Subject: Robot to fetch boxes from our racks

Hello,

We equip small-parts warehouses and want our own autonomous mobile robot for carrying boxes. We expect to build about 50 a year. Today people walk the boxes from rack to packing bench.

The robot drives in under the load, takes it off the rack, carries it away and puts it back at another rack. A load is two 600 x 400 mm Euro boxes or one of 800 x 600 mm, 175 kg in all, with the 600 mm side across the robot. Boxes stand with their undersides 700 mm above the floor on two unpowered forks. The forks are 40 mm deep and 430 mm apart, and the rack's legs are 900 mm apart. Lift at least 30 mm clear of the forks, in 10 seconds or less. Boxes may stand 30 mm off centre sideways, but must travel centred within 5 mm.

It works indoors on concrete with 10 mm door sills, at 1.2 m/s, and must turn on the spot, loaded, in a 1200 mm aisle. Keep it within 1100 mm long, 860 mm wide and 1650 mm high, and under 260 kg empty because of a goods lift. It should run 10 hours on a 24 V battery at a mean 180 W, and charge itself.

People walk in the same aisles, so ISO 3691-4 applies. Loaded, it must stop from full speed within 0.6 m. Staff need a screen they can use standing, a status signal visible from all sides, and stop buttons within reach. If it halts in an aisle, one person must be able to push it away.

Our builder is a general machinery shop with sheet metal, machining, welding and painting. It has the usual subcontractors for castings, mouldings, extrusions, gears, printed parts, rubber and electronics.

Regards,
Head of Automation

The designer's answer:

Heights are above the floor. "Ahead" and "behind" are measured from the drive axle.

**Design decisions**

1. **Fit under the forks first.** The forks' undersides are at 660 mm, and the load must reach 730 mm. Everything that drives under the rack stays below 629 mm. The deck stands at 583 mm and rises 200 mm to 783 mm. It is 368 mm wide, which leaves 31 mm to each fork. Laden mass is about 240 + 175 = 415 kg, or 4.1 kN.

2. **Put the drive axle in the middle.** The loaded box's front corner then swings at √(300² + 445²) = 537 mm, so a turn needs 1074 mm. With the axle 350 mm further back, the radius would be √(300² + 795²) = 850 mm, far too much for the aisle. Four swivel casters carry the load at the corners.

3. **Spring the drive wheels so that they keep their grip.** On six rigid wheels, a hollow would lift the driven pair. Each wheel carrier therefore slides ±15 mm on two 20 mm posts.
   - Two springs of 10.8 N/mm, pressed from 113 to 77 mm, give 2 x 36 x 10.8 = 778 N. With the unit's own weight, that is about 855 N a wheel.
   - At a friction of 0.6, the pair pulls 2 x 855 x 0.6 = 1026 N. Mounting a 10 mm sill is estimated at 945 N.
   - The price is lightly loaded casters when the robot is empty, so empty starts are limited to about 1 m/s².

4. **Use one motor type for wheels and lift.** It is a 400 W servo with 1.27 N m at 3000 rpm, a spring brake and an encoder.
   - Through 25:1 it gives about 29 N m, or 290 N at the 200 mm wheel. Full speed needs 114.6 x 25 = 2865 rpm.
   - The wheel overhangs two 6205 bearings. The outer one carries 855 x 81.5 / 41 = 1.7 kN, well within its rating of about 14 kN.

5. **Lift with a scissor.** Only 193 mm lies between the module plate's top and the lowered deck's top. A single-stage column with a 200 mm stroke is longer than that when closed. A scissor with 550 mm arms folds to 116 mm between its pivots.
   - The low start angle of 12° is costly: the screw must pull 4.6 times the load. With the deck and arms, that is about 9 kN.
   - The 20 x 5 ball screw needs 9000 x 0.005 / (2π x 0.9) = 8 N m. Motor and 10:1 reducer give about 11 N m. The screw pulls, so it can't buckle.
   - The arms are 40 x 10 mm S355. With the whole load over one end, each arm sees 937 N x 269 mm at its bored centre. That gives 117 MPa in bending, or about 140 MPa with the pull.
   - Lowered, the deck's front stands on two rests, so floor shocks bypass the screw.

6. **Centre the boxes with moving guides.** Fixed guides must leave room for the widest box, and the box stays loose by that much. These open 40 mm a side. Their 45° ramps then reach 346 mm from the middle and catch a 600 mm box up to 46 mm off centre.
   - One motor turns a right-hand and a left-hand screw, so both guides move equally. The screws lock themselves. The drive's 600 N can slide the full load at a friction of 0.34.
   - The guides' upright faces end at 574 mm, below the deck's top, so a box meets the ramp. Closing hard would wedge it upward. The guides therefore stop by position and don't clamp.

7. **Place a mast behind the load.** At the front, it would hit the boxes on the rack. Behind, it also backs the load, and carries the screen, light band and top stop button. Between end stop and mast screws there is 805 mm for an 800 mm load. That is tight, so the end stop's upper part slopes to steer the load in.

8. **Separate base, top module and covers.** The base is welded from 4 to 8 mm S235 plates, most of which locate each other by tabs and slots. Lift, guides and mast stand on one 8 mm aluminium plate, held by ten M8 screws, so the whole module lifts off.
   - Skins with simple bends are 2 mm 5052 sheet.
   - Shells with ledges, bosses and double curves are printed in PA12. At 50 sets a year, moulds for so many different shapes aren't justified.

9. **See and stop.** A safety scanner hangs in a 28 mm slot about 200 mm up and covers 240°. Loaded, it brakes at 2 m/s². That takes 1.2² / 4 = 0.36 m and 415 N a wheel, against 513 N of grip. The wheels then give back up to 415 x 2 x 1.2 = 996 W, which a 1 kW brake chopper burns. Empty, it keeps to 1.5 m/s², since its casters are lightly loaded. If a drive fails, the spring brakes give 2 x 25 / 0.1 = 500 N a wheel. Two side lasers and a rear ranging strip help it navigate.

10. **Power and cables.** The 25.6 V, 100 Ah pack slides in from the rear onto a blind-mate socket. Its eight 105 Ah cells of 130 x 36 x 200 mm stand in one row, with the protection board beside them. Two contacts under the tail charge it. Leads to the top module part at one connector behind the battery door, except those of the camera and optical link, which have their own plugs. The deck's lead follows the scissor arms, with a bow that the rising deck takes up.

**Making**

- Chassis: laser-cut, two trays bent, MAG welded. It is then drilled and tapped in jigs and powder coated. The 34 skin nuts go in last.
- Scissor frames: laser-cut arms welded to cross tubes, eyes reamed in line afterwards.
- Wheel carriers, crosshead, thrust block and pivot blocks: milled 6061.
- Wheel shafts and gear shaft: turned 42CrMo4. Axles and guide posts: hardened shafting.
- Wheel hubs: turned 6061 with NBR treads cured on.
- Mast uprights: sawn 40 x 80 slotted profile.
- Light rings and light band: machined acrylic.
- Bought: motors, reducers, ball screw, rails, casters, bellows, sensors, battery and controls.

**Assembly**

1. Fit casters, charging contacts and guide posts to the chassis.
2. Lower the drive units onto the posts. Add springs and shims, draw the bridge down on studs, then fit the wheels.
3. Fit scanner, computer, servo drives, contactors and reserve battery.
4. Build lift, centring drive and mast frame on the module plate, and bolt it down.
5. Fit slides, end stop, shells, top cover, bellows, guides and side panels.
6. Add mast foot, deck and the rest of the mast.
7. Slide in the battery, then screw on the skins.

For service, the battery comes out behind one door with four screws. At 26 kg, it takes two people to lift. A wheel comes out sideways once its panel is off.

**Check against the brief**

- Volume of 50 a year: met; no piece needs a hard mould except the simple tread.
- Length, width, height: met, at 1000, 780 and 1497 mm of the 1100, 860 and 1650 mm allowed. The second scanner called for below makes the length about 1055 mm. The side lasers set the width. They stand 31 mm proud of their pods and will take the first knock. Each must therefore get a guard that leaves its beam free, which isn't in the model yet; the width limit leaves 40 mm a side for it.
- Mass under 260 kg: met on paper. Adding up the pieces gives about 240 kg, or about 241 kg with the second scanner called for below. To be weighed.
- Rack: met, with 32 mm under the forks, 31 mm beside them and 60 mm to each leg, or at least 20 mm once the side lasers have their guards.
- 175 kg, lifted 30 mm clear: met; the deck reaches 83 mm above the forks.
- Lift within 10 s: met; 200 mm at 25 mm/s takes 8 s.
- Boxes 30 mm off centre: met only if the robot itself stands within 16 mm of the rack's middle, since the guides catch 46 mm. How truly it drives in is to be measured.
- Centred within 5 mm: to be tested, since the guides don't clamp. Each must stop within 5 mm of the box.
- 1.2 m/s: met, at 2865 of the motor's 3000 rpm. Turning in 1200 mm: met, at 1074 mm, or 2 x √(554² + 40²) = 1111 mm with the second scanner.
- 10 mm sills: to be tested; the margin in grip is about 9 %. The second scanner called for below, about 1 kg at the tail, can cost the rear casters 10 x 0.65 = 6 N more at a sill, which leaves about 8 %. If the wheels slip, 3 mm more shim adds 65 N a wheel, but lightens the casters further.
- 10 hours at 180 W: met. The 100 Ah pack still gives 25.6 x 100 x 0.8 / 180 = 11.4 h at 80 % of its capacity. One of 72 Ah would be about 7 kg lighter, but would last 25.6 x 72 / 180 = 10.2 h only when new, and fall short with age.
- Self-charging: contacts are provided; the dock is still to be designed, and docking is to be tested.
- Stop within 0.6 m: to be tested. Braking alone takes 0.36 m, which leaves 0.24 / 1.2 = 0.2 s for scanner, controller and drives to react. At 1.5 m/s² it would take 0.48 m and leave 0.1 s, and a safety scanner alone takes most of that.
- ISO 3691-4: missed at the tail; the rest is to be assessed. When it backs out of a rack, no safety-rated sensor looks straight back. The ranging strip isn't a safety device. A second safety scanner must cover the tail. One like the first, 141 mm deep, would make the robot too long, so a compact one of about 80 mm must be sunk 25 mm into the battery door. Still to be worked out are a mount that keeps it true though the door comes off, a lead past the battery, an input on the safety controller, whose 14 plugs are all taken, and its fields at rack and dock.
- Screen and signal: met. Stop buttons within reach: open. The screen's middle is at 1300 mm, the light band runs round the mast top, and there is a stop button above it. The two on the sides are only 289 mm up, so one must stoop for them. From the nose, the top one is about 0.9 m away, behind the load. The buyer must say whether that is near enough; if not, a wireless stop button must be added.
- Pushing by one person: the handles' buttons free the brakes. Fed by the pack alone, the brakes would stay locked when it is flat, so a press then wakes a reserve battery of 15 Wh. Two brakes, the safety controller and the scanner that it feeds draw 2 x 12 + 8 + 5 = 37 W, so it lasts 15 / 37 = 0.41 h. Push force to be tested.

**Open points**

The model that follows doesn't have the second safety scanner and the side lasers' guards yet, and mustn't be released without them. The buyer must also say whether the stop buttons are near enough.

design.py (build123d, millimetres) builds the pieces and their assembly, and ends with product, the parts list, where each made piece names the folder of its shop programs. Its other words: bodies: what moves as one, the first standing still; joins: how the copies of a body hold; joints: a tree, each at 0 in the pose drawn; stops: copies that meet at the end of a range; loops: pins that close a linkage; couples: gears, screws, belts and cables; rolls: how it runs on the floor; springs: their two ends; cables: drawn only; order: each copy with the way it comes from, and how far; show: about six seconds of the product at work; along: threaded on before the wire is fixed; slings: cloth or cord fast to two bodies; carries: the load of its use; yearly: how many are made in a year; spec: the ratings, loads, sizes and flows of such a product; drives: what moves each axis; tools: tool points with their payload. Part 1 of 5:

FILE: design.py
"""A self-navigating bin carrier with a scissor lift, centring guides and a rear mast.

It drives toward -y, so +x is its left. The origin lies on the floor under the middle of the drive axle.
Covers, chassis plates and some frames keep the robot's axes and heights; the rest is built about its own origin.
"""
from functools import cache
from math import acos, asin, atan2, cos, degrees, hypot, pi, radians, sin, sqrt, tan

from build123d import *


# ---- Outline of base and upper shell
HALF_WIDTH, NOSE, TAIL = 330, 483, 499
NOSE_HALF, NOSE_CUT = 189, 102  # half the flat of the nose; how far back its corners are cut
TAIL_CUT = 158
SIDE_R, END_R = 85, 50
SKIN_Z, SLOT_Z = (58, 382), (187, 215)
MID_Z = sum(SKIN_Z) / 2
SKIN_T, SEAM, SKIN_SEAM = 2, 1, 2
SKIN_HOLE, SKIN_SLOT = 7, 9  # the screw holes in the legs of the rolled skins are slots
SKIRT = (SKIN_Z[0], SLOT_Z[0], -2, 8)  # from, to, and how far the nose stands out at each
BROW = (SLOT_Z[1], SKIN_Z[1], 8, 0)
SLOT_END, TRAY_NOTCH = -133, (10, 16)
NOTCH_HALF, NOTCH_TOP = (131, 115), 89
PANEL_HALF, PANEL_R = 221, 405  # the wheel panel is a lens between two arcs
NOSE_SCREW_X, BROW_SCREW_Z, SKIRT_SCREW_Z = 160, (245, 284), 164
EDGE_SCREW_Z = (76, 364)
BROW_SIDE_SCREWS = [(-214, EDGE_SCREW_Z[1]), (-238, 238)]
SKIRT_SIDE_SCREWS = [(-214, EDGE_SCREW_Z[0]), (-238, 170)]
TAIL_SIDE_SCREWS = [(214, z) for z in EDGE_SCREW_Z]
PANEL_SCREWS = [(y, z) for y in (-174, 174) for z in EDGE_SCREW_Z]
DOOR_HALF, DOOR_SCREW_X, TAIL_SCREW_X = 130, 120, 142
RANGER, RANGER_Z, RANGER_SCREW_X = (160, 24, 22), 330, 90  # rear time-of-flight strip

# ---- Light discs and stop buttons
RING_D, RING_FACE_D, RING_BORE, RING_H, CAP_D = 198, 166, 148, 16, 162
RING_SCREWS = [(x, y) for x in (-58, 58) for y in (-58, 58)]
DISC_BOARD_D, DISC_BOARD_SCREWS, DISC_LEAD_D = 140, [(-40, 0), (40, 0)], 16
BOARD_T, STANDOFF_D = 1.6, 4.2
BUTTON_AT, BUTTON_HOLE = (-178, 289), 22.5  # IEC 60947-5 panel hole
CUP_Y, CUP_H, CUP_FLOOR_X = (-222, -143), 70, 313
CUP_WALL, CUP_FLANGE, CUP_SEAT = 4, 10, (5.5, 17)  # how far each reaches out from the cup's mouth
LABEL_D, LABEL_T = 45, 2

# ---- Upper shell
SHELL = (387, 523, -1, -13)
SHELL_TOP, SHELL_R, WALL, SPLIT, PRINT_PLAY = SHELL[1], 24, 4, 0.5, 0.6
FRONT_HALF = 171
SIDE_PANEL_Y, SIDE_PANEL_HALF, SIDE_PANEL_Z, SIDE_PANEL_TOP, LIP_Y = -44, 267, 441, 497, (-245, 211)
SIDE_PANEL_HOLES, SIDE_BRACKET_Y, REBATE_T = [(254, 39), (254, -39), (220, 0)], 176, 6
COVER_T, COVER_X, COVER_Y, COVER_INSET = 3, 304, (-444, 363), 26
COVER_CORNER_SCREWS = [(x, y) for x in (-248, 248) for y in (-296, 325)]
SHELL_SCREW_Z, SHELL_SCREW_X, SHELL_SEAT, BRACKET_IN = 407, 48, 6, 12
BRACKET_L, BRACKET_LEG, BRACKET_T = 26, 25, 5  # angle 25 x 25 x 5
TAIL_SHELL_SCREW_X = 50
BADGE, BADGE_ALONG, BADGE_Z, BADGE_SCREW, BADGE_SLITS = (97, 49, 3), 66, 447, 42, (6, 8, -20)  # slits: count, pitch, height
EMBLEM_D, EMBLEM_PITCH, EMBLEM_Z = 54, 80, 471
WINDOW, WINDOW_Z = (50, 32), 423
LASER_AT, LASER_SEAT, LASER_BASE, LASER_SCREW = (262, 446), 320, (54, 54, 36), 20
POD, POD_Y, POD_Z, POD_H, POD_SCREW_Z = (82, 106), 270, 443, 29, 43
POD_FACE, POD_R, POD_EDGE, POD_EYE = (68, 68), 14, 4, 54

# ---- End stop and guides
STOP_HALF, STOP_T, STOP_R, STOP_Y, STOP_KNEE, STOP_TIP, STOP_NOTCH = 90, 6, 14, -451, 586, (-489, 624), (36, 3)
STOP_FOOT_SCREWS, HOUSING_SCREWS = [(x, STOP_Y + 38) for x in (-60, 0, 60)], [(x, 548) for x in (-66, 66)]
HOUSING_FRONT, CAMERA_Z, CAMERA_SEAT, CAMERA_SCREW_X, CAMERA_LEAD_Z = -498, 580, -488, 22, 470
HOUSING_FOOT = (-472, 516)
LAMPS = [(x, 612) for x in (-12, 12)]
LINK, LINK_SCREW_X, STOP_LEAD_D = (44, 26, 15), 14, 14
GUIDE_Y, GUIDE_HALF, GUIDE_X, GUIDE_Z, GUIDE_KNEE = -21, 224, (262, 310), (524, 618), 574
GUIDE_NOTCHES, GUIDE_SCREW_Z, GUIDE_END_HOLE = (-195, 0, 195), 530, (268, 533)
GUIDE_SCREW_Y = [y + side * 12 for y in (-191, 0, 191) for side in (-1, 1)]

# ---- Deck
# Two 600 x 400 bins or one 800 x 600 (ISO 3394) stand on the lowered deck, in the 805 between the end stop and the mast panel's screws.
DECK_HALF, DECK_Y, DECK_TOP, DECK_RIM, TRAY_T = 184, (-437, 355), 583, 45, 2.5
TRAY_SCREWS = [(x, y) for x in (-148, 148) for y in (-320, -50, 220)]  # flush and white
BIN_SENSOR_Y, BIN_WINDOW = [GUIDE_Y + y for y in (-225, 0, 225)], (26, 12)
RACK_WINDOW, RACK_SENSOR_Z, RACK_SCREWS = (28, 16), 561, [(x, -15) for x in (-9, 9)]
BELLOWS_FOOT = (187, -443, 360)  # half width, front, rear
BELLOWS_CREST, PLEAT, FOLDS, FABRIC_T, BELLOWS_FRAME_T = (176, -410, 348), 26, 7, 5, 5  # a fold opens to 44; each needs 34 at full stroke

# ---- Mast
MAST, MAST_Y, MAST_R = (358, 104), 418, 32
MAST_FRONT, MAST_BACK = MAST_Y - MAST[1] / 2, MAST_Y + MAST[1] / 2
MAST_SEAMS, BAND_Z, BAND_WALL, BAND_EDGE = (825, 1161), (1417, 1467), 6, 10
FOOT_ROWS = [(SHELL_TOP, 228, 186, 8), (533, 215, 184, 8), (548, 205, 182, 8), (567, 198, 181, 8), (589, 192, 180, 10),
             (612, 186, 179, 16), (636, 182, 179, 25), (660, 180, 179, 30), (685, 179, 179, 32)]  # z, half width in front, behind, front radius
POCKET_X, POCKET_Z, POCKET_R = 166, (920, 1140), 42
HANDLE_FEET, HANDLE_OUT, HANDLE_D = [(393, 1076), (433, 967)], 224, 21
HANDLE_SPACER_D = 12  # takes the screw's preload off the shell
RELEASE_AT, RELEASE_WAY = (HANDLE_FEET[0][0], 1100), 10  # passes the plug of a brake release button
MAST_PANEL, MAST_PANEL_Z, MAST_PANEL_T = (290, 609), 890.5, 3
MAST_PANEL_SCREWS = [(x, z) for z in (628, 858) for x in (-81, 81)]
DOT_D, DOT_PITCH, DOT_Z, OVAL, OVAL_Z, DOT_DEPTH = 21, (33, 38), 760, (110, 38), 632, 0.4
PANEL_SEAM, PANEL_SEAM_Z = (230, 2), 868
CLIP_X, CLIP_Z, CLIP_SCREWS = 154, 1178, [(1, -8), (1, 8)]
CLIP_FAIRING = [(162.5, 365), (172, 378), (170, 380), (162.5, 372)]
TAB, TAB_X, TAB_Z = (22, 5, 14), 105, MAST_PANEL_Z - MAST_PANEL[1] / 2
TAB_SCREWS = [(x, TAB_Z - TAB[2] / 2) for x in (TAB_X, -TAB_X)]
HATCH, HATCH_Z, HATCH_R, HATCH_T, HATCH_LEDGE, LOCK_Z, LOCK_D = (252, 173), 1312, 14, 3, 8, 1362, 19
SCREEN, SCREEN_Z, SCREEN_PLUG_Z, VENT_Z = (200, 130), 1300, 1244, 1200
SCREEN_SCREWS = [(x, SCREEN_Z + z) for x in (-91, 91) for z in (-56, 56)]
FOOT_SCREWS, BAND_SCREWS = [(60, 600), (60, 790)], [(x, 1433) for x in (-100, 100)]

# ---- Chassis
FLOOR_Z, PLATE_T, THICK_T, FRAME_T, SLOT_TRAY_T, THIN_T = 36, 6, 8, 4, 4, 3
FLOOR_TOP, FLOOR_HALF = FLOOR_Z + PLATE_T, 242
RIVET_NUT_D, RIVET_NUT_HEAD, RIVET_NUT_THREAD = 9, (13, 1.5), (5.5, 12)  # M6; the skins lie on their heads, clear of the weldment
FRAME_IN = SKIN_T + RIVET_NUT_HEAD[1]
FRAME_X, FRAME_HALF = HALF_WIDTH - FRAME_IN - FRAME_T, 262
FRAME_TOP, MODULE_TOP = SKIN_Z[1] - THICK_T, SKIN_Z[1] + THICK_T
BULKHEAD_Y, SPINE_X, SPINE_FRONT = (112, 118), (104, 110), -330
REAR_PLATE_Y = TAIL - FRAME_IN - FRAME_T
TENON, TENON_PLAY = 30, 0.2  # tabs and slots locate the plates for welding
TENON_X, TENON_Y, TENON_Z, TAIL_TENON_Z = 190, 190, (110, 300), (130, 250)
CASTER_X, CASTER_Y, CASTER_Z, CASTER_D, CASTER_TRAIL = 218, (-320, 298), 150, 125, 40
CASTER_HOLES = [(x, y) for x in (-40, 40) for y in (-30, 30)]
SCANNER_Y, SCANNER_BODY, SCANNER_BACK, SCANNER_HOLE = -395, (133, 222, 296), -310, 110
SCANNER_SCREWS = [(x, z) for x in (-40, 40) for z in (246, 282)]
SCANNER_FOOT_SCREWS = [(x, -284) for x in (-40, 40)]
LOW_LASER_Y, LOW_LASER_Z, SPEAKER_Y, SCANNER_PLUG_Z = -430, 122, -180, 264  # the low laser scans 73 above the floor
SCANNER_PLUGS = [(x, SCANNER_PLUG_Z) for x in (13, -13)]  # safety outputs and supply; Ethernet
SPEAKER_SCREWS = [(x, SPEAKER_Y + y) for x in (-37, 37) for y in (-37, 37)]
BATTERY, BATTERY_Y, BATTERY_SCREWS = (200, 322, 216), 124, [(x, 280) for x in (-70, 70)]
BATTERY_PLUG, BATTERY_PLUG_Z, BATTERY_SOCKET, SOCKET_SCREW_X = (50, 24, 24), 200, (58, 32, 22), 36
CONTACT_BLOCK, CONTACT_SEAT, CONTACT_Y, CONTACT, CONTACT_X = (150, 110, 10), (10, 4.5), 390, (40, 110, 4), 30
CONTACT_BLOCK_SCREWS, CONTACT_SCREWS = [(x, y) for x in (-64, 64) for y in (-40, 40)], [(0, -36), (0, 36)]
MODULE_SCREWS = [(side * x, y) for x, y in ((160, -440), (76, -130), (160, -103), (160, 103), (195, 441)) for side in (1, -1)]
LEAD_CLIP_H, LEAD_CLIP_SCREW, CHARGING_CLIP_Y = 5, 12, (120, 230)  # height of a clipped lead, and its distance from the screw

# ---- Drive units; w runs along the axle, outward from the reducer's face
WHEEL_D, WHEEL_WIDTH, TREAD_R, HUB_D, AXLE_Z = 200, 50, 10, 160, 100
CARRIER_X, CARRIER = 182, (156, 76, 60)
POSTS, POST_D, POST_BUSH_D = [(u, 40) for u in (-60, 60)], 20, 23
POST_SPIGOT, TOMMY_HOLE, POST_WASHER = (14, 5.5), (6, 140), (8.4, 24, 2)
POST_TOP, BOUNCE, BUFFER_T, BUMP_PAD, BUMP_ROD_D = 218, 15, 5, (20, 5), 22
SPRING_WIRE, SPRING_D, SPRING_COILS, SPRING_FREE = 4, 32, 11, 113  # 10.8 N/mm, 390 N as fitted: each wheel is pressed down by 855 N
SPRING_SHIM = (21, 34, 3)  # sets the preload, 65 N a wheel for each 3 mm
SPRING_FOOT, SPRING_TOP = AXLE_Z + CARRIER[1] / 2, POST_TOP - SPRING_SHIM[2]
SPRING_FITTED = SPRING_TOP - SPRING_FOOT
WHEEL_BEARING, WHEEL_BEARING_W, END_PLAY = (25, 52, 15), (4, 45), 0.3  # 6205
HUB_W, HUB_BORE, HUB_BOSS, RIM_W, RIM_T, HUB_HOLE_D = (60, 112), 22, 32, 68, 8, 25
SHAFT_ENDS, SHAFT_COLLAR = (-29.5, HUB_W[1] - 1), 31
WHEEL_KEY, REDUCER_KEY, MOTOR_KEY, SCREW_KEY = (6, 45, 3.5), (6, 28, 3.5), (5, 20, 3), (4, 20, 2.5)  # DIN 6885: width, length, seat depth
WHEEL_KEY_W, REDUCER_KEY_W = 86, -13.5
PILOT_D, FLANGE, FLANGE_HOLES = 42, 76, [(u, v) for u in (-32, 32) for v in (-32, 32)]
REDUCER_L, MOTOR_L, BRAKE_L, ENCODER_L, MOTOR_SIZE = 66, 76, 22, 12, 60
MOTOR_HOLES = [(35 * cos(radians(a)), 35 * sin(radians(a))) for a in range(45, 360, 90)]  # 60 frame: circle of 70
WHEEL_RATIO, LIFT_RATIO, WHEEL_JOURNAL, SCREW_JOURNAL = 25, 10, 22, 12
SOCKET_H, MOTOR_SOCKET, BRAKE_SOCKET, ENCODER_SOCKET = 10, -55, -MOTOR_L - 14, -MOTOR_L - BRAKE_L - 6
HUB_HOLES = [(46 * cos(radians(a)), 46 * sin(radians(a))) for a in range(30, 360, 60)]
TIGHT, GEAR_TIGHT, LEAD_IN = 0.012, 0.01, 0.8  # k6 under a wheel bearing and a gear bearing, whose outer rings slide into H7; the chamfer of a rod
PIN_D, PLAY, BUSH_D, BUSH_L, DOWEL_D, CROSS_PIN = 16, 0.04, 18, 20, 8, (3, 12)  # bushes and spring pins are sold oversize

# ---- Lift
ARM_L, ARM_H, ARM_T, STROKE = 550, 40, 10, 200
ARM_EYES = [(y, 0) for y in (-ARM_L / 2, ARM_L / 2)]
PIVOT_Y, PIVOT_Z = 225, (433, 549)
RISE = PIVOT_Z[1] - PIVOT_Z[0]
ARM_ANGLE = degrees(asin(RISE / ARM_L))
CROSSHEAD_Y = PIVOT_Y - sqrt(ARM_L ** 2 - RISE ** 2)
NUT_STROKE = PIVOT_Y - sqrt(ARM_L ** 2 - (RISE + STROKE) ** 2) - CROSSHEAD_Y  # raises the deck by STROKE
OVERRUN = 5  # from there to the upper stop; the limit switch trips half way
LIFT_TRAVEL = NUT_STROKE + OVERRUN
CENTRE = ((PIVOT_Y + CROSSHEAD_Y) / 2, sum(PIVOT_Z) / 2)
BUSH_FLANGE, SIDE_PLAY, WELD_PLAY = 1, 0.2, 1.5  # play beside a machined piece, and on each side of a welded frame
INNER_X = 100
OUTER_X = INNER_X + ARM_T + BUSH_FLANGE + WELD_PLAY
CHEEK_X, CHEEK_T = OUTER_X + ARM_T + BUSH_FLANGE + WELD_PLAY, 12
TUBE_D, TUBE_WALL, TUBE_AT, ROLLER_D = 30, 4, 115, 32
PIVOT_SHIM = (PIN_D + 0.1, 22, 1.2)  # picked to suit the outer frame's width
CENTRE_D, CENTRE_BUSH_D, END_WASHER = 20, 23, (8.4, 32, 3)  # the centre axle runs through all four arms
PIVOT_BLOCK, PIVOT_SCREW_Y = (24, 80, 65), (-28, 28)
CROSSHEAD, CROSSHEAD_HALF, CROSSHEAD_BELLY, PIN_DEPTH = (50, 61), 98, 60, 24
CROSSHEAD_PIN_L = OUTER_X - CROSSHEAD_HALF + PIN_DEPTH
NUT_D, NUT_HOLES = 36, [(23.5 * cos(radians(a)), 23.5 * sin(radians(a))) for a in (0, 45, 135, 180, 225, 315)]  # DIN 69051 flange
THRUST_Y, THRUST_BLOCK, THRUST_W, THRUST_BEARING = -130, (116, 60), (26, 52), (15, 42, 13)  # 7302
THRUST_SCREWS, THRUST_DOWELS, LOCKNUT = [(u, w) for u in (-46, 46) for w in (12, 48)], [(0, 30)], (24, 8.6)
THRUST_NOSE_D, THRUST_NOSE = 48, THRUST_Y - CROSSHEAD_Y - LIFT_TRAVEL - CROSSHEAD[0] / 2  # the upper stop, which meets the crosshead
THRUST_SLEEVE, THRUST_WAY, DOWEL_DEPTH = (35, PILOT_D - 0.2, THRUST_W[0] - 3 - END_PLAY), 34, 14  # bore, outside, length
AXLE_SPACER, PIN_HEAD = (PIN_D + 0.2, 24, CHEEK_X - INNER_X - ARM_T - BUSH_FLANGE - SIDE_PLAY), (24, 3)
BALL_SCREW_D, BALL_SCREW_LEAD, BALL_SCREW_END = 20, 5, 230
RAIL_SIZE, RAIL_PITCH, RAIL_BLOCK = 15, 60, (61.4, 34, 28)  # size 15 profile rail
RAIL_BLOCK_HOLES, RAIL_BLOCK_THREAD = [(x, y) for x in (-13, 13) for y in (-13, 13)], 5
LIFT_RAIL_X, LIFT_RAIL_L, NIPPLE = 80, 160, (6, 5.3)
DECK_PLATE_Z = DECK_TOP - TRAY_T - THICK_T
CHEEK_LOW, CHEEK_SCREW_Y = 2 * PIVOT_Z[1] - DECK_PLATE_Z, (-346, -180, -20, 170)
DECK_RESTS = [(x, CHEEK_SCREW_Y[0]) for x in (132, -132)]
# The deck switch looks up at the right cheek. With the deck on its rests its nuts set it to a gap of 3; it trips at 4
DECK_SWITCH, DECK_SWITCH_AT, DECK_SWITCH_GAP, SWITCH_NUT = (12, 50), (-CHEEK_X - CHEEK_T / 2, -300), 3, (17, 4)  # M12 x 1
SWITCH_SHELF_Z, SWITCH_BRACKET_W = 492, 32
SWITCH_BRACKET_SCREWS = [(DECK_SWITCH_AT[0] - 34, DECK_SWITCH_AT[1] + y) for y in (-8, 8)]
DECK_LEAD_X, DECK_CLIP_Y, ARM_CLIP, PLATE_CLIP_Y = LEAD_CLIP_H - INNER_X, 226, (50, 24), 250
DECK_LEAD_BOW, BOW_CREST, BOW_END = 40, 165, 75  # the lead's slack, which the rising deck takes up: inward, and along the inner arm
NOSE_WAY, NOSE_WAY_Y, TRIM_T = (50, 24), -382, 1.5  # window for the leads of camera and optical link
CONNECTOR_WAY, CONNECTOR_Y, CONNECTOR_FLANGE, CONNECTOR_H, CONNECTOR_PITCH = (136, 72), 409, (150, 100, 3), 14, (19, 24)
CONNECTOR_SCREWS = [(x, CONNECTOR_Y + y) for x in (-66, 66) for y in (-43, 43)]
BELLOWS_SCREWS = [(x, y) for x in (-160, 160) for y in (-370, -150, 80, 315)]
COVER_POST_D, COVER_POSTS = 16, [(x, y) for x in (-181, 181) for y in (-340, -40, 300)]
BIN_SCREW_X, RACK_SENSOR, RACK_SENSOR_Y = 24, (30, 20), DECK_Y[0] + TRAY_T

# ---- Centring
GUIDE_TRAVEL, GUIDE_RAIL_Y, GUIDE_RAIL_L, GUIDE_BLOCK_X = 40, (GUIDE_Y - 160, GUIDE_Y + 160), 180, (178, 246)
SLIDE_T, SLIDE_Z, SLIDE_TOP = 4, MODULE_TOP + RAIL_BLOCK[2], 612
SLIDE_FOOT_X, SLIDE_PAD, RIB_T, RIB_NECK, RIB_GUSSET_Z = (158, 193, 278), 44, 6, (230, 266), 562  # the foot's pads, its spine, and its outer edge
STOP_POST, STOP_POST_AT, HOME_SPACER = (20, 33), (252, 32), (4.5, 8, 12)
LEAD_Y, LEAD_Z, LEAD_D, LEAD, LEAD_END, LEAD_JOURNAL = 75, 407, 12, 3, 290, 8
LEAD_NUT, LEAD_NUT_X, LEAD_NUT_SCREW = (30, 34, 22), 228, 12
MODULE, TEETH, GEAR_WIDTH, BACKLASH = 1, 28, 10, 0.08
GEAR_CENTRES, GEAR_COLLAR, PINION_HUB = MODULE * TEETH, 16, (15, 15)
GEAR_BEARING, GEAR_SHAFT_HALF, GEAR_PIN_X = (12, 28, 8), 36, 30  # 7001, face to face
GEAR_CHEEK_X, GEAR_CHEEK_Y, GEAR_CHEEK_SCREWS = (13, 25), (-26, 54), (-20, 48)
GEARMOTOR, GEARMOTOR_PILOT, GEARMOTOR_SCREW, GEARMOTOR_SHAFT, SET_SCREW_AT = (32, 100), 18, 13, 6, 9

# ---- Mast frame
UPRIGHT, UPRIGHT_X, UPRIGHT_Y, UPRIGHT_TOP = (40, 80), 136, 413, 1405  # 40 x 80 profile, slot 8
UPRIGHT_SLOTS, SLOT_LIP = (-20, 20), 4.5
UPRIGHT_BACK = UPRIGHT_Y + UPRIGHT[1] / 2
GUSSET_SCREW_Z, GUSSET_FOOT = (30, 90), [(24, y) for y in (-55, 0, 55)]
BACK_PLATE_Z = (560, 1395)
BACK_PLATE_SCREWS = [(x, z) for x in (-UPRIGHT_X, UPRIGHT_X) for z in (660, 1020, 1370)]
MODULE_BOARD, MODULE_BOARD_Z = (160, 90), 1300
MODULE_BOARD_SCREWS = [(x, y) for x in (-75, 75) for y in (-40, 40)]
MODULE_PLUGS = {"right disc": (-62, -34), "supply": (-46, -34), "deck": (-28, -34), "link": (-9, -34), "motor supply": (7, -34), "centring": (25, -34),
                "home": (44, -34), "left disc": (61, -34), "beacon": (18, 38)}
DISC_PLUG, BEACON_PLUG = (0, 26), (50, 0)
BRIDGE_CHIP, THERMAL_PAD = (30, -16), (26, 26)
BEACON_BOARD, BEACON_HOLE = (230, 60), 44
BEACON_SCREWS = [(x, y) for x in (-70, 70) for y in (-22, 22)]
TIE_BAR_Y, TIE_BAR_SCREWS = 381.5, [(UPRIGHT_Y + UPRIGHT_SLOTS[0], z) for z in (1035, 1065)]
TOP_PLATE_T, STANDOFF_L = 4, {"disc": 6, "beacon": 8, "module": 10}

# ---- Boxed electrics: length between flanges, width, height; and where each stands
BRIDGE_TOP, UPPER_TRAY_TOP, CASTER_PLATE_TOP = POST_TOP + PLATE_T, SLOT_Z[1] + SLOT_TRAY_T, CASTER_Z + THICK_T
UNIT_FLANGE, POWER_X, POWER_Y, FUSE_X = 2, (165, 245), 192, 200
UNITS = {
    "Computer": ((190, 130, 70), [Pos(0, 0, BRIDGE_TOP)]),
    "Wheel servo drive": ((110, 64, 40), [Pos(x, 0, BRIDGE_TOP) * Rot(0, 0, 90) for x in (142, -142)]),
    "Safety controller": ((140, 90, 70), [Pos(214, -270, UPPER_TRAY_TOP)]),
    "Brake relay": ((90, 44, 60), [Pos(195, -165, UPPER_TRAY_TOP)]),
    "Brake chopper": ((80, 44, 40), [Pos(-185, -165, UPPER_TRAY_TOP)]),
    "Converter": ((100, 90, 32), [Pos(-200, -270, UPPER_TRAY_TOP)]),
    "Reserve battery": ((90, 44, 60), [Pos(-188, -345, UPPER_TRAY_TOP)]),
    "Contactor": ((90, 44, 60), [Pos(x, POWER_Y, CASTER_PLATE_TOP) * Rot(0, 0, 90) for x in POWER_X]),
    "Main relay": ((90, 40, 56), [Pos(-POWER_X[0], POWER_Y, CASTER_PLATE_TOP) * Rot(0, 0, 90)]),
    "Fuse block": ((90, 48, 34), [Pos(-POWER_X[1], POWER_Y, CASTER_PLATE_TOP) * Rot(0, 0, 90)]),
    "Motor fuse block": ((90, 48, 34), [Pos(FUSE_X, CASTER_Y[1], CASTER_PLATE_TOP)]),
    "Control fuse": ((90, 24, 30), [Pos(-FUSE_X, CASTER_Y[1], CASTER_PLATE_TOP)]),
    "Lift servo drive": ((110, 64, 40), [Pos(0, 285, MODULE_TOP)]),
    "Limit switch": ((22, 12, 11), [Pos(-38, CROSSHEAD_Y + round(LIFT_TRAVEL) + 23, MODULE_TOP)]),
    # Faces the left lead nut's flank across 2 mm: the nut's edge reaches its middle 11 before the guides are shut, and then covers it
    "Home switch": ((22, 12, 11), [Pos(LEAD_NUT_X - 4, LEAD_Y - 25, MODULE_TOP + HOME_SPACER[2])]),
    "Network switch": ((100, 70, 28), [Pos(0, UPRIGHT_BACK, 1120) * Rot(90, 0, 0)]),
    "Antenna": ((30, 14, 30), [Pos(x, UPRIGHT_BACK, 1375) * Rot(90, 0, 0) for x in (55, -55)]),
}

CLEAR, COARSE = {3: 3.4, 4: 4.5, 5: 5.5, 6: 6.6, 8: 9}, {3: 3.6, 4: 4.8}
PITCH = {3: 0.5, 4: 0.7, 5: 0.8, 6: 1, 8: 1.25}
THREAD = {3: 7.5, 4: 10, 5: 12, 6: 14, 8: 19}  # depth of blind threads
PILOT = {2.9: 2.3, 3.5: 2.8}  # for tapping screws in plastic
CUT, KEEP = Mode.SUBTRACT, Mode.INTERSECT
AXES = {"x": Vector(1, 0, 0), "y": Vector(0, 1, 0), "z": Vector(0, 0, 1)}
FAR = 1000


# ==== Features. Across x a sketch reads (y, z), across y (x, z), across z (x, y).
def across(axis, at):
    return {"x": Plane.YZ.offset(at), "y": Plane.XZ.offset(-at), "z": Plane.XY.offset(at)}[axis]


def outline(corners):
    """A sketch through corners (u, v) or (u, v, radius)."""
    with BuildSketch() as sketch:
        Polygon(*[corner[:2] for corner in corners], align=None)
        for u, v, radius in (corner for corner in corners if len(corner) == 3 and corner[2]):
            fillet(sketch.vertices().sort_by_distance((u, v, 0))[0], radius)
    return sketch.sketch


def rect(u0, u1, v0, v1, radius=0):
    return [(u0, v0, radius), (u1, v0, radius), (u1, v1, radius), (u0, v1, radius)]


def centred(size, at=(0, 0), radius=0):
    return rect(at[0] - size[0] / 2, at[0] + size[0] / 2, at[1] - size[1] / 2, at[1] + size[1] / 2, radius)


def flipped(points):
    return [(-point[0], *point[1:]) for point in points]


def both(points):
    return [*points, *flipped(points)]


def symmetric(half):
    """A whole outline from its half at positive u."""
    return [*half, *flipped(half[::-1])]


def shifted(points, du, dv):
    return [(point[0] + du, point[1] + dv, *point[2:]) for point in points]


def slot(length, width, at=(0, 0), angle=0):
    with BuildSketch() as sketch:
        with Locations(at):
            SlotOverall(length, width, rotation=angle)
    return sketch.sketch


def prism(axis, start, end, shape, mode=Mode.ADD):
    """Extrudes a sketch, or an outline's corners, along an axis from start to end."""
    sketch = outline(shape) if isinstance(shape, list) else shape
    extrude(across(axis, start) * sketch, abs(end - start), dir=AXES[axis] * (1 if end > start else -1), mode=mode)


def rounds(axis, start, end, d, centres=((0, 0),), mode=Mode.ADD):
    with BuildSketch() as sketch:
        with Locations(*centres):
            Circle(d / 2)
    prism(axis, start, end, sketch.sketch, mode)


def holes(axis, start, end, d, centres=((0, 0),)):
    rounds(axis, start, end, d, centres, CUT)


def turned(profile, mode=Mode.ADD):
    """Revolves corners (radius, z) about z."""
    revolve(Plane.XZ * outline(profile), Axis.Z, mode=mode)


def seats(axis, at, centres, way=1):
    """Places on a face across an axis, their z pointing that way along it."""
    return [Plane(across(axis, at).from_local_coords(centre), x_dir=across(axis, at).x_dir, z_dir=AXES[axis] * way).location for centre in centres]


def sink(places, profile):
    """Cuts a turned hollow (radius, z) at each place."""
    with BuildPart() as cutter:
        turned(profile)
    add([place * cutter.part for place in places], mode=CUT)


def tapped(places, d, depth=None):
    """Blind threads at their major diameter; the tap drill runs three pitches deeper and leaves its point."""
    depth = depth or THREAD[d]
    core, deep = (d - PITCH[d]) / 2, depth + 3 * PITCH[d]
    sink(places, [(0, 0), (d / 2, 0), (d / 2, -depth), (core, -depth), (core, -deep), (0, -deep - core * tan(radians(20)))])


def countersunk(places, d, depth, fit=CLEAR):
    """ISO 10642 heads, 2.24 d across."""
    head, hole = 1.12 * d, fit[d] / 2
    sink(places, [(0, 0), (head, 0), (hole, hole - head), (hole, -depth), (0, -depth)])


def bent(path, t, radius):
    """The section of a bent sheet: path runs along one face, the metal lies to its left, radius is inside."""
    ways = [(Vector(b) - Vector(a)).normalized() for a, b in zip(path, path[1:])]
    face, back = [], []
    for point, before, after in zip(path, [ways[0], *ways], [*ways, ways[-1]]):
        turn = before.cross(after).Z
        inside = Vector(point) + AXES["z"].cross(before + after) * (t / (1 + before.dot(after)))
        radii = (0, 0) if abs(turn) < 1e-6 else (radius + t, radius) if turn > 0 else (radius, radius + t)
        face.append((*point, radii[0]))
        back.append((inside.X, inside.Y, radii[1]))
    return face + back[::-1]


def mirrored(piece):
    with BuildPart() as other:
        add(piece)
        mirror(about=Plane.YZ, mode=Mode.REPLACE)
    return other.part


# ==== The skin: one outline for base and upper shell, whose nose leans
CORNER = Vector(HALF_WIDTH - NOSE_HALF, NOSE_CUT).normalized()  # along the left front corner
CORNER_OUT = Vector(CORNER.Y, -CORNER.X)


def lean(band):
    return (band[3] - band[2]) / (band[1] - band[0])


def stands_out(band, z):
    return band[2] + lean(band) * (z - band[0])


def nose_face(band, x, z):
    return Plane((x, -NOSE - stands_out(band, z), z), x_dir=(1, 0, 0), z_dir=(0, -1, -lean(band)))


def corner_face(band, along, z):
    origin = Vector(NOSE_HALF, -NOSE, z) + CORNER * along + CORNER_OUT * stands_out(band, z)
    return Plane(origin, x_dir=CORNER, z_dir=CORNER_OUT - AXES["z"] * lean(band))


def left_corners(inset=0, out=0):
    """The left half of the outline from nose to tail, with its radii."""
    reach = CORNER_OUT.dot(Vector(NOSE_HALF, -NOSE)) + out - inset
    front, side, back = inset - NOSE - out, HALF_WIDTH - inset, TAIL - inset
    diagonal = HALF_WIDTH + TAIL - TAIL_CUT - inset * sqrt(2)
    return [((reach - CORNER_OUT.Y * front) / CORNER_OUT.X, front, END_R - inset), (side, (reach - CORNER_OUT.X * side) / CORNER_OUT.Y, SIDE_R - inset),
            (side, diagonal - side, SIDE_R - inset), (diagonal - back, back, END_R - inset)]


@cache
def hull(band, inset=0, edge=0):
    """The body between two heights, less inset all round; edge rounds its top."""
    side, (rear, tail) = HALF_WIDTH - inset, left_corners(inset)[2:]
    with BuildPart() as body:
        prism("z", band[0], band[1] - (inset if edge else 0), symmetric([(side, -FAR), rear[:2], tail[:2]]))
        corner = corner_face(band, 0, band[0]).offset(-inset)
        other = Plane((-corner.origin.X, corner.origin.Y, corner.origin.Z), z_dir=(-corner.z_dir.X, corner.z_dir.Y, corner.z_dir.Z))
        for face in (nose_face(band, 0, band[0]).offset(-inset), corner, other):
            split(bisect_by=face, keep=Keep.BOTTOM)
        upright = [e for e in body.edges() if e.bounding_box().size.Z > 1]
        fillet([e for e in upright if abs(e.center().X) > side - 1], SIDE_R - inset)
        fillet([e for e in body.edges() if any((e.center() - u.center()).length < 1e-3 for u in upright)], END_R - inset)
        if edge:
            fillet(body.faces().sort_by(Axis.Z)[-1].edges(), edge - inset)
    return body.part


def wheel_lens(grow=0):
    with BuildSketch() as lens:
        with Locations((PANEL_R - PANEL_HALF, MID_Z)):
            Circle(PANEL_R + grow)
        with Locations((PANEL_HALF - PANEL_R, MID_Z)):
            Circle(PANEL_R + grow, mode=KEEP)
    return lens.sketch


def nose_screw_seats(band, heights):
    return [nose_face(band, x, z).location for x in (-NOSE_SCREW_X, NOSE_SCREW_X) for z in heights]


def through(places, d, depth):
    sink(places, rect(0, d / 2, -depth, 1))


def skin_slots(centres):
    for centre in centres:
        prism("x", -FAR, FAR, slot(SKIN_SLOT, SKIN_HOLE, centre), CUT)


def front_band(band, heights, side_screws):
    with BuildPart() as skin:
        add(hull(band))
        add(hull(band, SKIN_T), mode=CUT)
        split(bisect_by=Plane.XZ, keep=Keep.TOP)
        prism("x", -FAR, FAR, wheel_lens(SKIN_SEAM), CUT)
        skin_slots(side_screws)
        through(nose_screw_seats(band, heights), SKIN_HOLE, SKIN_T + 1)
    return skin.part


def make_front_skin():
    return front_band(BROW, BROW_SCREW_Z, BROW_SIDE_SCREWS)


def make_skirt():
    """The low laser looks out through its notch."""
    with BuildPart() as skirt:
        add(front_band(SKIRT, [SKIRT_SCREW_Z], SKIRT_SIDE_SCREWS))
        prism("y", -FAR, 0, symmetric([(NOTCH_HALF[0] + 20, 0), (NOTCH_HALF[0] + 20, SKIN_Z[0] - 0.01), (NOTCH_HALF[0], SKIN_Z[0] - 0.01, 8),
                                       (NOTCH_HALF[1], NOTCH_TOP, 10)]), CUT)
    return skirt.part


def make_rear_skin():
    """Even about its middle height, so that it serves both sides."""
    rear, tail = left_corners()[2:]
    with BuildPart() as skin:
        section = bent([(HALF_WIDTH, 0), rear[:2], tail[:2], (DOOR_HALF + SKIN_SEAM, TAIL)], SKIN_T, SIDE_R - SKIN_T)
        section[2], section[5] = (*section[2][:2], END_R), (*section[5][:2], END_R - SKIN_T)
        prism("z", *SKIN_Z, section)
        prism("x", HALF_WIDTH - 10, FAR, wheel_lens(SKIN_SEAM), CUT)
        skin_slots(TAIL_SIDE_SCREWS)
        holes("y", 0, FAR, SKIN_HOLE, [(TAIL_SCREW_X, z) for z in EDGE_SCREW_Z])
    return skin.part


def make_battery_door():
    with BuildPart() as door:
        prism("y", TAIL - SKIN_T, TAIL, rect(-DOOR_HALF, DOOR_HALF, *SKIN_Z, 2))
        prism("y", 0, FAR, centred((2 * RANGER_SCREW_X + 20, RANGER[1] + 6), (0, RANGER_Z), 4), CUT)
        holes("y", 0, FAR, SKIN_HOLE, both([(DOOR_SCREW_X, z) for z in EDGE_SCREW_Z]))
    return door.part


def cup_mouth(grow=0):
    z, half = BUTTON_AT[1], CUP_H / 2 + grow
    return [(CUP_Y[0] - grow, z - half, 4 + grow), (CUP_Y[1] + grow, z - half, half - 3), (CUP_Y[1] + grow, z + half, half - 3), (CUP_Y[0] - grow, z + half, 4 + grow)]


def make_wheel_panel():
    with BuildPart() as panel:
        prism("x", -SKIN_T / 2, SKIN_T / 2, wheel_lens())
        prism("x", -SKIN_T, SKIN_T, rect(-FAR, FAR, *SKIN_Z), KEEP)
        prism("x", -SKIN_T, SKIN_T, slot(200, SLOT_Z[1] - SLOT_Z[0], (SLOT_END - 100, sum(SLOT_Z) / 2)), CUT)
        prism("x", -SKIN_T, SKIN_T, [(y - 20 * (y == CUP_Y[0]), z, r) for y, z, r in cup_mouth()], CUT)
        for d, centres in ((CLEAR[3], RING_SCREWS), (STANDOFF_D, DISC_BOARD_SCREWS), (DISC_LEAD_D, [(0, 0)])):
            holes("x", -SKIN_T, SKIN_T, d, shifted(centres, 0, MID_Z))
        holes("x", -SKIN_T, SKIN_T, SKIN_HOLE, PANEL_SCREWS)
    return panel.part


def make_button_cup():
    """The stop button's recess; its flange is caught between wheel panel and cup seat. x = 0 is its floor; even about the button's height."""
    depth, about_button = HALF_WIDTH - SKIN_T - CUP_FLOOR_X, lambda grow: shifted(cup_mouth(grow), -BUTTON_AT[0], -BUTTON_AT[1])
    with BuildPart() as cup:
        prism("x", -CUP_WALL, depth, about_button(CUP_WALL))
        prism("x", FRAME_X - CUP_FLOOR_X, depth, about_button(CUP_FLANGE))
        prism("x", 0, depth, about_button(0), CUT)
        holes("x", -CUP_WALL, 0, BUTTON_HOLE)
    return cup.part


def make_light_ring():
    with BuildPart() as ring:
        turned([(RING_BORE / 2, 0), (RING_D / 2, 0), (RING_D / 2, 2), (RING_FACE_D / 2, RING_H), (CAP_D / 2 + 0.2, RING_H),
                (CAP_D / 2 + 0.2, RING_H - SKIN_T), (RING_BORE / 2, RING_H - SKIN_T)])
        tapped(seats("z", 0, RING_SCREWS, -1), 3)
    return ring.part


def make_light_cap():
    with BuildPart() as cap:
        rounds("z", 0, SKIN_T, CAP_D)
    return cap.part


# ==== Upper shell: printed in sections, split where it shows seams
def cover_outline(grow=0):
    """The opening in the shell's top."""
    nose, side, rear, _ = left_corners(COVER_INSET - grow, SHELL[3])
    front, back = COVER_Y[0] - grow, COVER_Y[1] + grow
    return symmetric([(nose[0] + (front - nose[1]) * CORNER.X / CORNER.Y, front, 24 + grow), (*side[:2], 59 + grow), (*rear[:2], 12 + grow),
                      (rear[0] + rear[1] - back, back, 12 + grow)])


def upright_face(origin, out):
    return Plane((*origin, SHELL_SCREW_Z), x_dir=AXES["z"].cross(Vector(out)), z_dir=out).location


CORNER_SCREW = Vector(NOSE_HALF, -NOSE) + CORNER * BADGE_ALONG
FRONT_FIXINGS = [upright_face((x, -NOSE), (0, -1, 0)) for x in (-SHELL_SCREW_X, SHELL_SCREW_X)]
CORNER_FIXINGS = [upright_face((side * CORNER_SCREW.X, CORNER_SCREW.Y), (side * CORNER_OUT.X, CORNER_OUT.Y, 0)) for side in (1, -1)]
TAIL_FIXINGS = [place for side in (1, -1) for place in (upright_face((side * TAIL_SHELL_SCREW_X, TAIL), (0, 1, 0)),
                                                        upright_face((side * (HALF_WIDTH - TAIL_CUT / 2), TAIL - TAIL_CUT / 2), (side, 1, 0)))]
SIDE_FIXINGS = [upright_face((side * HALF_WIDTH, SIDE_BRACKET_Y), (side, 0, 0)) for side in (1, -1)]
SIDE_PANEL_ENDS = (SIDE_PANEL_Y - SIDE_PANEL_HALF, SIDE_PANEL_Y + SIDE_PANEL_HALF)
FRONT_PANEL_SCREWS, REAR_PANEL_SCREWS = (shifted(row, SIDE_PANEL_Y, SIDE_PANEL_Z) for row in (flipped(SIDE_PANEL_HOLES), SIDE_PANEL_HOLES))
CORNER_FOOT_SCREW = (280, -335)
BADGE_FACE = corner_face(SHELL, BADGE_ALONG, BADGE_Z).location


@cache
def shell_ring():
    with BuildPart() as shell:
        add(hull(SHELL, 0, SHELL_R))
        add(hull(SHELL, WALL, SHELL_R), mode=CUT)
        prism("z", SHELL_TOP - 2 * WALL, SHELL_TOP - COVER_T, cover_outline(4))  # ledge for the top cover
        prism("z", SHELL_TOP - COVER_T, FAR, cover_outline(), CUT)
        prism("z", 0, FAR, cover_outline(-8), CUT)
    return shell.part


def fixing_pads(places):
    """Pads that meet the brackets, each with a recess for its screw."""
    with BuildPart() as pad:
        prism("z", -BRACKET_IN, 0, rect(-14, 14, MODULE_TOP + 1 - SHELL_SCREW_Z, 14))
    add([(place * pad.part) & hull(SHELL, 1, SHELL_R) for place in places])
    sink(places, [(0, 5), (7, 5), (7, -SHELL_SEAT), (CLEAR[5] / 2, -SHELL_SEAT), (CLEAR[5] / 2, -BRACKET_IN), (0, -BRACKET_IN)])


def panel_rebate(flange, screws):
    """A flange behind one end of the side panel, with a boss for each of its screws."""
    seat = HALF_WIDTH - SKIN_T
    prism("x", seat, FAR, rect(SIDE_PANEL_ENDS[0] - SEAM, SIDE_PANEL_ENDS[1] + SEAM, 0, SIDE_PANEL_TOP + SEAM, 4), CUT)
    prism("x", seat - REBATE_T, seat, flange)
    rounds("x", HALF_WIDTH - BRACKET_IN, seat, 8, screws)
    holes("x", HALF_WIDTH - BRACKET_IN, seat, PILOT[3.5], screws)


def camera_lead_way():
    return rect(-5, 5, STOP_Y - 8, STOP_Y)


def make_front_shell():
    face = nose_face(SHELL, 0, EMBLEM_Z)
    with BuildPart() as shell:
        add(shell_ring())
        prism("z", 0, FAR, rect(-FRONT_HALF, FRONT_HALF, -FAR, 0), KEEP)
        prism("z", 0, FAR, rect(-STOP_HALF - SPLIT, STOP_HALF + SPLIT, STOP_Y - SPLIT, 0), CUT)
        prism("z", CAMERA_LEAD_Z, FAR, camera_lead_way(), CUT)
        fixing_pads(FRONT_FIXINGS)
        inner = STOP_Y - LINK[2] - 1
        prism("y", inner - 9, inner, centred((WINDOW[0] + 6, WINDOW[1] + 6), (0, WINDOW_Z), 6))
        loft([across("y", -NOSE) * outline(centred((WINDOW[0] + 2, WINDOW[1] + 2), (0, WINDOW_Z), 5)),
              across("y", inner) * outline(centred((WINDOW[0] - 8, WINDOW[1] - 8), (0, WINDOW_Z), 3))], mode=CUT)
        with BuildSketch(face):  # three embossed rings, the last with a triangle
            with GridLocations(EMBLEM_PITCH, 1, 3, 1):
                Circle(EMBLEM_D / 2)
                Circle(EMBLEM_D / 2 - 2, mode=CUT)
            with Locations((EMBLEM_PITCH, 0)):
                RegularPolygon(EMBLEM_D / 2 + 3, 3, rotation=90)
                RegularPolygon(EMBLEM_D / 2 - 1, 3, rotation=90, mode=CUT)
        extrude(amount=1)
    return shell.part


@cache
def make_left_front_corner():
    with BuildPart() as shell:
        add(shell_ring())
        prism("z", 0, FAR, rect(FRONT_HALF + SPLIT, FAR, -FAR, LIP_Y[0] - SPLIT), KEEP)
        panel_rebate(rect(SIDE_PANEL_ENDS[0] - 6, LIP_Y[0] - SPLIT, MODULE_TOP + 1, SIDE_PANEL_TOP + 6), FRONT_PANEL_SCREWS)
        fixing_pads(CORNER_FIXINGS[:1])
        x, y = CORNER_FOOT_SCREW
        prism("z", MODULE_TOP, MODULE_TOP + 5, rect(x - 10, HALF_WIDTH - 3, y - 12, y + 12))
        holes("z", 0, MODULE_TOP + 5, CLEAR[5], [CORNER_FOOT_SCREW])
        bosses = [BADGE_FACE * Pos(u, 0) for u in (-BADGE_SCREW, BADGE_SCREW)]
        add([place * Solid.make_cylinder(4, 8, Plane.XY.offset(-9)) for place in bosses])
        through(bosses, PILOT[2.9], 10)
    return shell.part


def make_right_front_corner():
    return mirrored(make_left_front_corner())


POD_SCREWS = [(POD_Y, POD_Z + z) for z in (-POD_SCREW_Z, POD_SCREW_Z)]
LASER_SCREWS = [(LASER_AT[0], LASER_AT[1] + z) for z in (-LASER_SCREW, LASER_SCREW)]


@cache
def make_left_rear_corner():
    (tongue, lip, end), low = (SIDE_BRACKET_Y - 10, LIP_Y[1] + SPLIT, SIDE_PANEL_ENDS[1] + 5), MODULE_TOP + 1
    with BuildPart() as shell:
        add(shell_ring())
        prism("z", 0, FAR, rect(SPLIT / 2, FAR, lip, FAR), KEEP)
        panel_rebate([(tongue, low), (end, low), (end, SIDE_PANEL_TOP + 6), (lip, SIDE_PANEL_TOP + 6), (lip, SIDE_PANEL_TOP - 4), (tongue + 24, SIDE_PANEL_TOP - 4, 8),
                      (tongue, SIDE_PANEL_Z + 10, 8)], REAR_PANEL_SCREWS)
        prism("x", HALF_WIDTH - BRACKET_IN, HALF_WIDTH - SKIN_T, rect(tongue, tongue + 20, low, SHELL_SCREW_Z + 14))  # pad for the side bracket
        holes("x", HALF_WIDTH - BRACKET_IN, FAR, CLEAR[5], [(SIDE_BRACKET_Y, SHELL_SCREW_Z)])
        prism("z", 0, FAR, rect(-10, UPRIGHT_X + 30, 0, MAST_BACK - 10), CUT)  # way for the mast's frame and cables
        fixing_pads(TAIL_FIXINGS[:2])
        prism("x", LASER_SEAT - WALL, HALF_WIDTH - 2, centred((LASER_BASE[0] + 9, LASER_BASE[1] + 9), LASER_AT, 4))
        prism("x", LASER_SEAT, FAR, centred((LASER_BASE[0] + 1, LASER_BASE[1] + 1), LASER_AT, 2), CUT)
        holes("x", LASER_SEAT - WALL, FAR, CLEAR[4], LASER_SCREWS)
        holes("x", LASER_SEAT - WALL, FAR, 14, [LASER_AT])
        holes("x", HALF_WIDTH - 2 * WALL, FAR, 4, POD_SCREWS)
    return shell.part


def make_right_rear_corner():
    return mirrored(make_left_rear_corner())


@cache
def make_left_pod():
    """Shrouds the side laser."""
    with BuildPart() as pod:
        foot = outline(centred(POD, (POD_Y, POD_Z), POD_R - 2))
        prism("x", HALF_WIDTH - 5, HALF_WIDTH + 4, foot)
        loft([across("x", HALF_WIDTH + 4) * foot, across("x", HALF_WIDTH + POD_H) * outline(centred(POD_FACE, LASER_AT, POD_R))])
        fillet(pod.faces().sort_by(Axis.X)[-1].edges(), POD_EDGE)
        add(hull(SHELL, 0, SHELL_R), mode=CUT)
        prism("x", 0, LASER_SEAT + LASER_BASE[2] + SPLIT, centred((LASER_BASE[0] + 1, LASER_BASE[1] + 1), LASER_AT, 2), CUT)
        holes("x", 0, FAR, POD_EYE, [LASER_AT])
        holes("x", 0, HALF_WIDTH + 10, PILOT[3.5], POD_SCREWS)
    return pod.part


def make_right_pod():
    return mirrored(make_left_pod())


def make_badge():
    with BuildPart() as badge:
        prism("z", 0, BADGE[2], slot(*BADGE[:2]))
        chamfer(badge.faces().sort_by(Axis.Z)[-1].edges(), 1)
        with BuildSketch(Plane.XY.offset(BADGE[2])):  # slanted ribs
            with GridLocations(7, 1, 15, 1):
                Rectangle(2.4, 80, rotation=-40)
            SlotOverall(2 * BADGE_SCREW - 9, BADGE[1] - 8, mode=KEEP)
            count, pitch, row = BADGE_SLITS
            with Locations((0, row)):
                Rectangle(BADGE[0], 5, mode=CUT)
                with GridLocations(pitch, 1, count, 1):
                    SlotOverall(4, 2)
        extrude(amount=-1, mode=CUT)
        holes("z", 0, BADGE[2], CLEAR[3], both([(BADGE_SCREW, 0)]))
    return badge.part

def make_top_cover():
    half, front, back = BELLOWS_CREST
    with BuildPart() as cover:
        prism("z", 0, COVER_T, cover_outline(-SPLIT))
        prism("z", 0, COVER_T, rect(30 - half, half - 30, front + 30, back - 30, 10), CUT)
        for y in GUIDE_RAIL_Y:  # the slides' ribs run in these slots
            way = rect(RIB_NECK[0] - 2, FAR, y - RIB_T / 2 - 1, y + RIB_T / 2 + 1, 2)
            for each in (way, flipped(way)):
                prism("z", 0, COVER_T, each, CUT)
        for x, _ in HOUSING_SCREWS:  # pass the heads of the camera housing's screws
            prism("z", 0, COVER_T, centred((10, 8), (x, COVER_Y[0]), 2), CUT)
        holes("z", 0, COVER_T, CLEAR[4], COVER_POSTS)
        countersunk(seats("z", COVER_T, COVER_CORNER_SCREWS), 4, COVER_T)
    return cover.part


# ==== End stop
def make_stop_plate():
    """Its slope steers the bin rearward as the deck comes down."""
    tip = Plane((0, *STOP_TIP), x_dir=(1, 0, 0), z_dir=(0, STOP_TIP[1] - STOP_KNEE, STOP_Y - STOP_TIP[0]))
    with BuildPart() as plate:
        prism("x", -STOP_HALF, STOP_HALF, bent([STOP_TIP, (STOP_Y, STOP_KNEE), (STOP_Y, MODULE_TOP), (STOP_Y + 50, MODULE_TOP)], STOP_T, STOP_R))
        fillet(plate.edges().filter_by(lambda e: abs(e.length - STOP_T) < 1e-3 and e.center().Z > STOP_KNEE + 30), 12)
        extrude(tip * outline(centred((STOP_NOTCH[0], 2 * STOP_NOTCH[1]), radius=2)), 2 * STOP_T, both=True, mode=CUT)
        holes("z", MODULE_TOP, MODULE_TOP + STOP_T, CLEAR[6], STOP_FOOT_SCREWS)
        for d, centres in ((CLEAR[4], HOUSING_SCREWS + both([(LINK_SCREW_X, WINDOW_Z)])), (STOP_LEAD_D, [(0, WINDOW_Z), (0, CAMERA_LEAD_Z)])):
            holes("y", STOP_Y, STOP_Y + STOP_T, d, centres)
    return plate.part


def make_camera_housing():
    """Its foot follows the shell's rounded edge."""
    low, top = SHELL_TOP + SPLIT, STOP_TIP[1]
    with BuildPart() as housing:
        prism("x", -STOP_HALF, STOP_HALF, [(STOP_Y, HOUSING_FOOT[1]), (STOP_Y, STOP_KNEE, STOP_R), STOP_TIP, (HOUSING_FRONT, top - 1, 4), (HOUSING_FRONT, 551, 8),
                                           (HOUSING_FOOT[0], low, 8), HOUSING_FOOT])
        add(hull(SHELL, -SPLIT, SHELL_R), mode=CUT)
        prism("y", -FAR, 0, rect(2 - STOP_HALF, STOP_HALF - 2, 0, top, 14), KEEP)
        prism("z", 0, FAR, symmetric([(STOP_HALF - 9, HOUSING_FRONT - SPLIT, 10), (STOP_HALF - 1, HOUSING_FRONT + 22, 30), (STOP_HALF - 1, 0)]), KEEP)
        prism("x", -56, 56, [(STOP_Y, low + 5), (STOP_Y, top - 7), (CAMERA_SEAT, top - 7), (CAMERA_SEAT, 550), (STOP_Y - 18, low + 5)], CUT)
        prism("z", 0, low + 5, camera_lead_way(), CUT)
        holes("y", HOUSING_FRONT, HOUSING_FRONT + 3, 20, [(0, CAMERA_Z)])
        holes("y", -FAR, CAMERA_SEAT, 12.4, [(0, CAMERA_Z)])
        holes("y", -FAR, CAMERA_SEAT, 5.2, LAMPS)
        holes("y", CAMERA_SEAT - 8, CAMERA_SEAT, PILOT[2.9], both([(CAMERA_SCREW_X, CAMERA_Z)]))
        holes("y", STOP_Y - 12, STOP_Y, PILOT[3.5], HOUSING_SCREWS)
    return housing.part


# ==== Centring guides; each is even about its middle, and serves both sides
def ramp_path():
    return [(GUIDE_X[1] - SKIN_T - SPLIT - 1.5, GUIDE_Z[1]), (GUIDE_X[0], GUIDE_KNEE), (GUIDE_X[0], GUIDE_Z[0])]


def make_guide_plate():
    """The outer wall, with both ends folded in."""
    inner, outer = GUIDE_X
    with BuildPart() as plate:
        prism("z", *GUIDE_Z, bent([(inner, -GUIDE_HALF), (outer, -GUIDE_HALF), (outer, GUIDE_HALF), (inner, GUIDE_HALF)], SKIN_T, 2))
        prism("y", -FAR, FAR, [(FAR, 0), (FAR, GUIDE_Z[1]), ramp_path()[0], (*ramp_path()[1], 10), (inner, 0)], KEEP)
        for y in GUIDE_NOTCHES:
            prism("x", outer - 4, outer, centred((22, 6), (y, GUIDE_Z[1]), 1), CUT)
        holes("x", inner, outer, CLEAR[4], [(y, GUIDE_SCREW_Z) for y in GUIDE_SCREW_Y])
        holes("y", -FAR, FAR, 3, [GUIDE_END_HOLE])
    return plate.part


def make_guide_ramp():
    top, knee, _ = ramp_path()
    edge = Plane((top[0], 0, top[1]), x_dir=(0, 1, 0), z_dir=(knee[1] - top[1], 0, top[0] - knee[0]))
    with BuildPart() as ramp:
        prism("y", SKIN_T - GUIDE_HALF, GUIDE_HALF - SKIN_T, bent(ramp_path(), SKIN_T, 8))
        for y in (-1, 1):  # clears the wall's bends
            extrude(edge * outline(centred((8, 6), (y * (GUIDE_HALF - SKIN_T), 0))), 2 * SKIN_T, both=True, mode=CUT)
        for y in GUIDE_NOTCHES:
            extrude(edge * outline(centred((22, 26), (y, 0), 2)), 2 * SKIN_T, both=True, mode=CUT)
        for y in GUIDE_RAIL_Y:  # passes a rib of the slide
            prism("x", 0, knee[0] + SKIN_T, rect(y - GUIDE_Y - RIB_T / 2 - 1, y - GUIDE_Y + RIB_T / 2 + 1, 0, RIB_GUSSET_Z + 1, 2), CUT)
    return ramp.part


@cache
def make_left_side_panel():
    """Screwed into the rebates of the corner shells; under the guide its top follows the shell's edge."""
    (front, back), centre, top = SIDE_PANEL_ENDS, (HALF_WIDTH - SHELL_R, SHELL_TOP - SHELL_R), SIDE_PANEL_TOP
    with BuildPart() as panel:
        prism("y", front, back, bent([(HALF_WIDTH, SHELL[0]), (HALF_WIDTH, SHELL_TOP), (COVER_X, SHELL_TOP)], SKIN_T, SHELL_R - SKIN_T))
        prism("y", -FAR, FAR, [centre, (centre[0] + 8, centre[1] + 48), (0, FAR), (0, centre[1])], CUT)
        prism("x", 0, FAR, [(front, 0), (back, 0), (back, top, 3), (LIP_Y[1], top), (LIP_Y[1], FAR), (LIP_Y[0], FAR), (LIP_Y[0], top), (front, top, 3)], KEEP)
        holes("x", 0, FAR, 4, FRONT_PANEL_SCREWS + REAR_PANEL_SCREWS)
        holes("x", 0, FAR, CLEAR[5], [(SIDE_BRACKET_Y, SHELL_SCREW_Z)])
    return panel.part


def make_right_side_panel():
    return mirrored(make_left_side_panel())


# ==== Deck
def make_deck_tray():
    front, back = DECK_Y
    low, bend = DECK_TOP - DECK_RIM, 2 * TRAY_T
    with BuildPart() as tray:
        prism("y", front + bend, back - bend, bent([(DECK_HALF, low), (DECK_HALF, DECK_TOP), (-DECK_HALF, DECK_TOP), (-DECK_HALF, low)], TRAY_T, TRAY_T))
        prism("x", bend - DECK_HALF, DECK_HALF - bend, bent([(back, low), (back, DECK_TOP), (front, DECK_TOP), (front, low)], TRAY_T, TRAY_T))
        for side in (-1, 1):  # the rims close the corners, but for a gap
            prism("x", side * DECK_HALF, side * (DECK_HALF - TRAY_T), rect(front, back, low, DECK_TOP - bend - 1))
        for y, way in ((front, 1), (back, -1)):
            prism("y", y, y + way * TRAY_T, rect(TRAY_T + 0.4 - DECK_HALF, DECK_HALF - TRAY_T - 0.4, low, DECK_TOP - bend - 1))
        for y in BIN_SENSOR_Y:
            prism("z", DECK_TOP - TRAY_T, DECK_TOP, centred(BIN_WINDOW, (0, y), 2), CUT)
        prism("y", front, front + TRAY_T, centred(RACK_WINDOW, (0, RACK_SENSOR_Z), 2), CUT)
        holes("y", front, front + TRAY_T, CLEAR[3], shifted(RACK_SCREWS, 0, RACK_SENSOR_Z))
        countersunk(seats("z", DECK_TOP, TRAY_SCREWS), 3, TRAY_T, COARSE)
    return tray.part


def bellows_ring(inset):
    half, front, back = BELLOWS_CREST
    return rect(inset - half, half - inset, front + inset, back - inset)


def make_bellows():
    """Coated fabric on a stiff foot, folded up; the fabric is drawn thick."""
    low, high = SHELL_TOP + 6, DECK_PLATE_Z - BELLOWS_FRAME_T
    pleats = lambda inset: [across("z", low + (high - low) * k / (2 * FOLDS)) * outline(bellows_ring(inset + PLEAT * (k % 2 == 0))) for k in range(2 * FOLDS + 1)]
    with BuildPart() as bellows:
        loft(pleats(0), ruled=True)
        loft(pleats(FABRIC_T), ruled=True, mode=CUT)
        prism("z", SHELL_TOP, low, rect(-BELLOWS_FOOT[0], *BELLOWS_FOOT, 3))
        prism("z", SHELL_TOP, low, bellows_ring(PLEAT + FABRIC_T), CUT)
        holes("z", SHELL_TOP, low, CLEAR[4], COVER_POSTS)
    return bellows.part
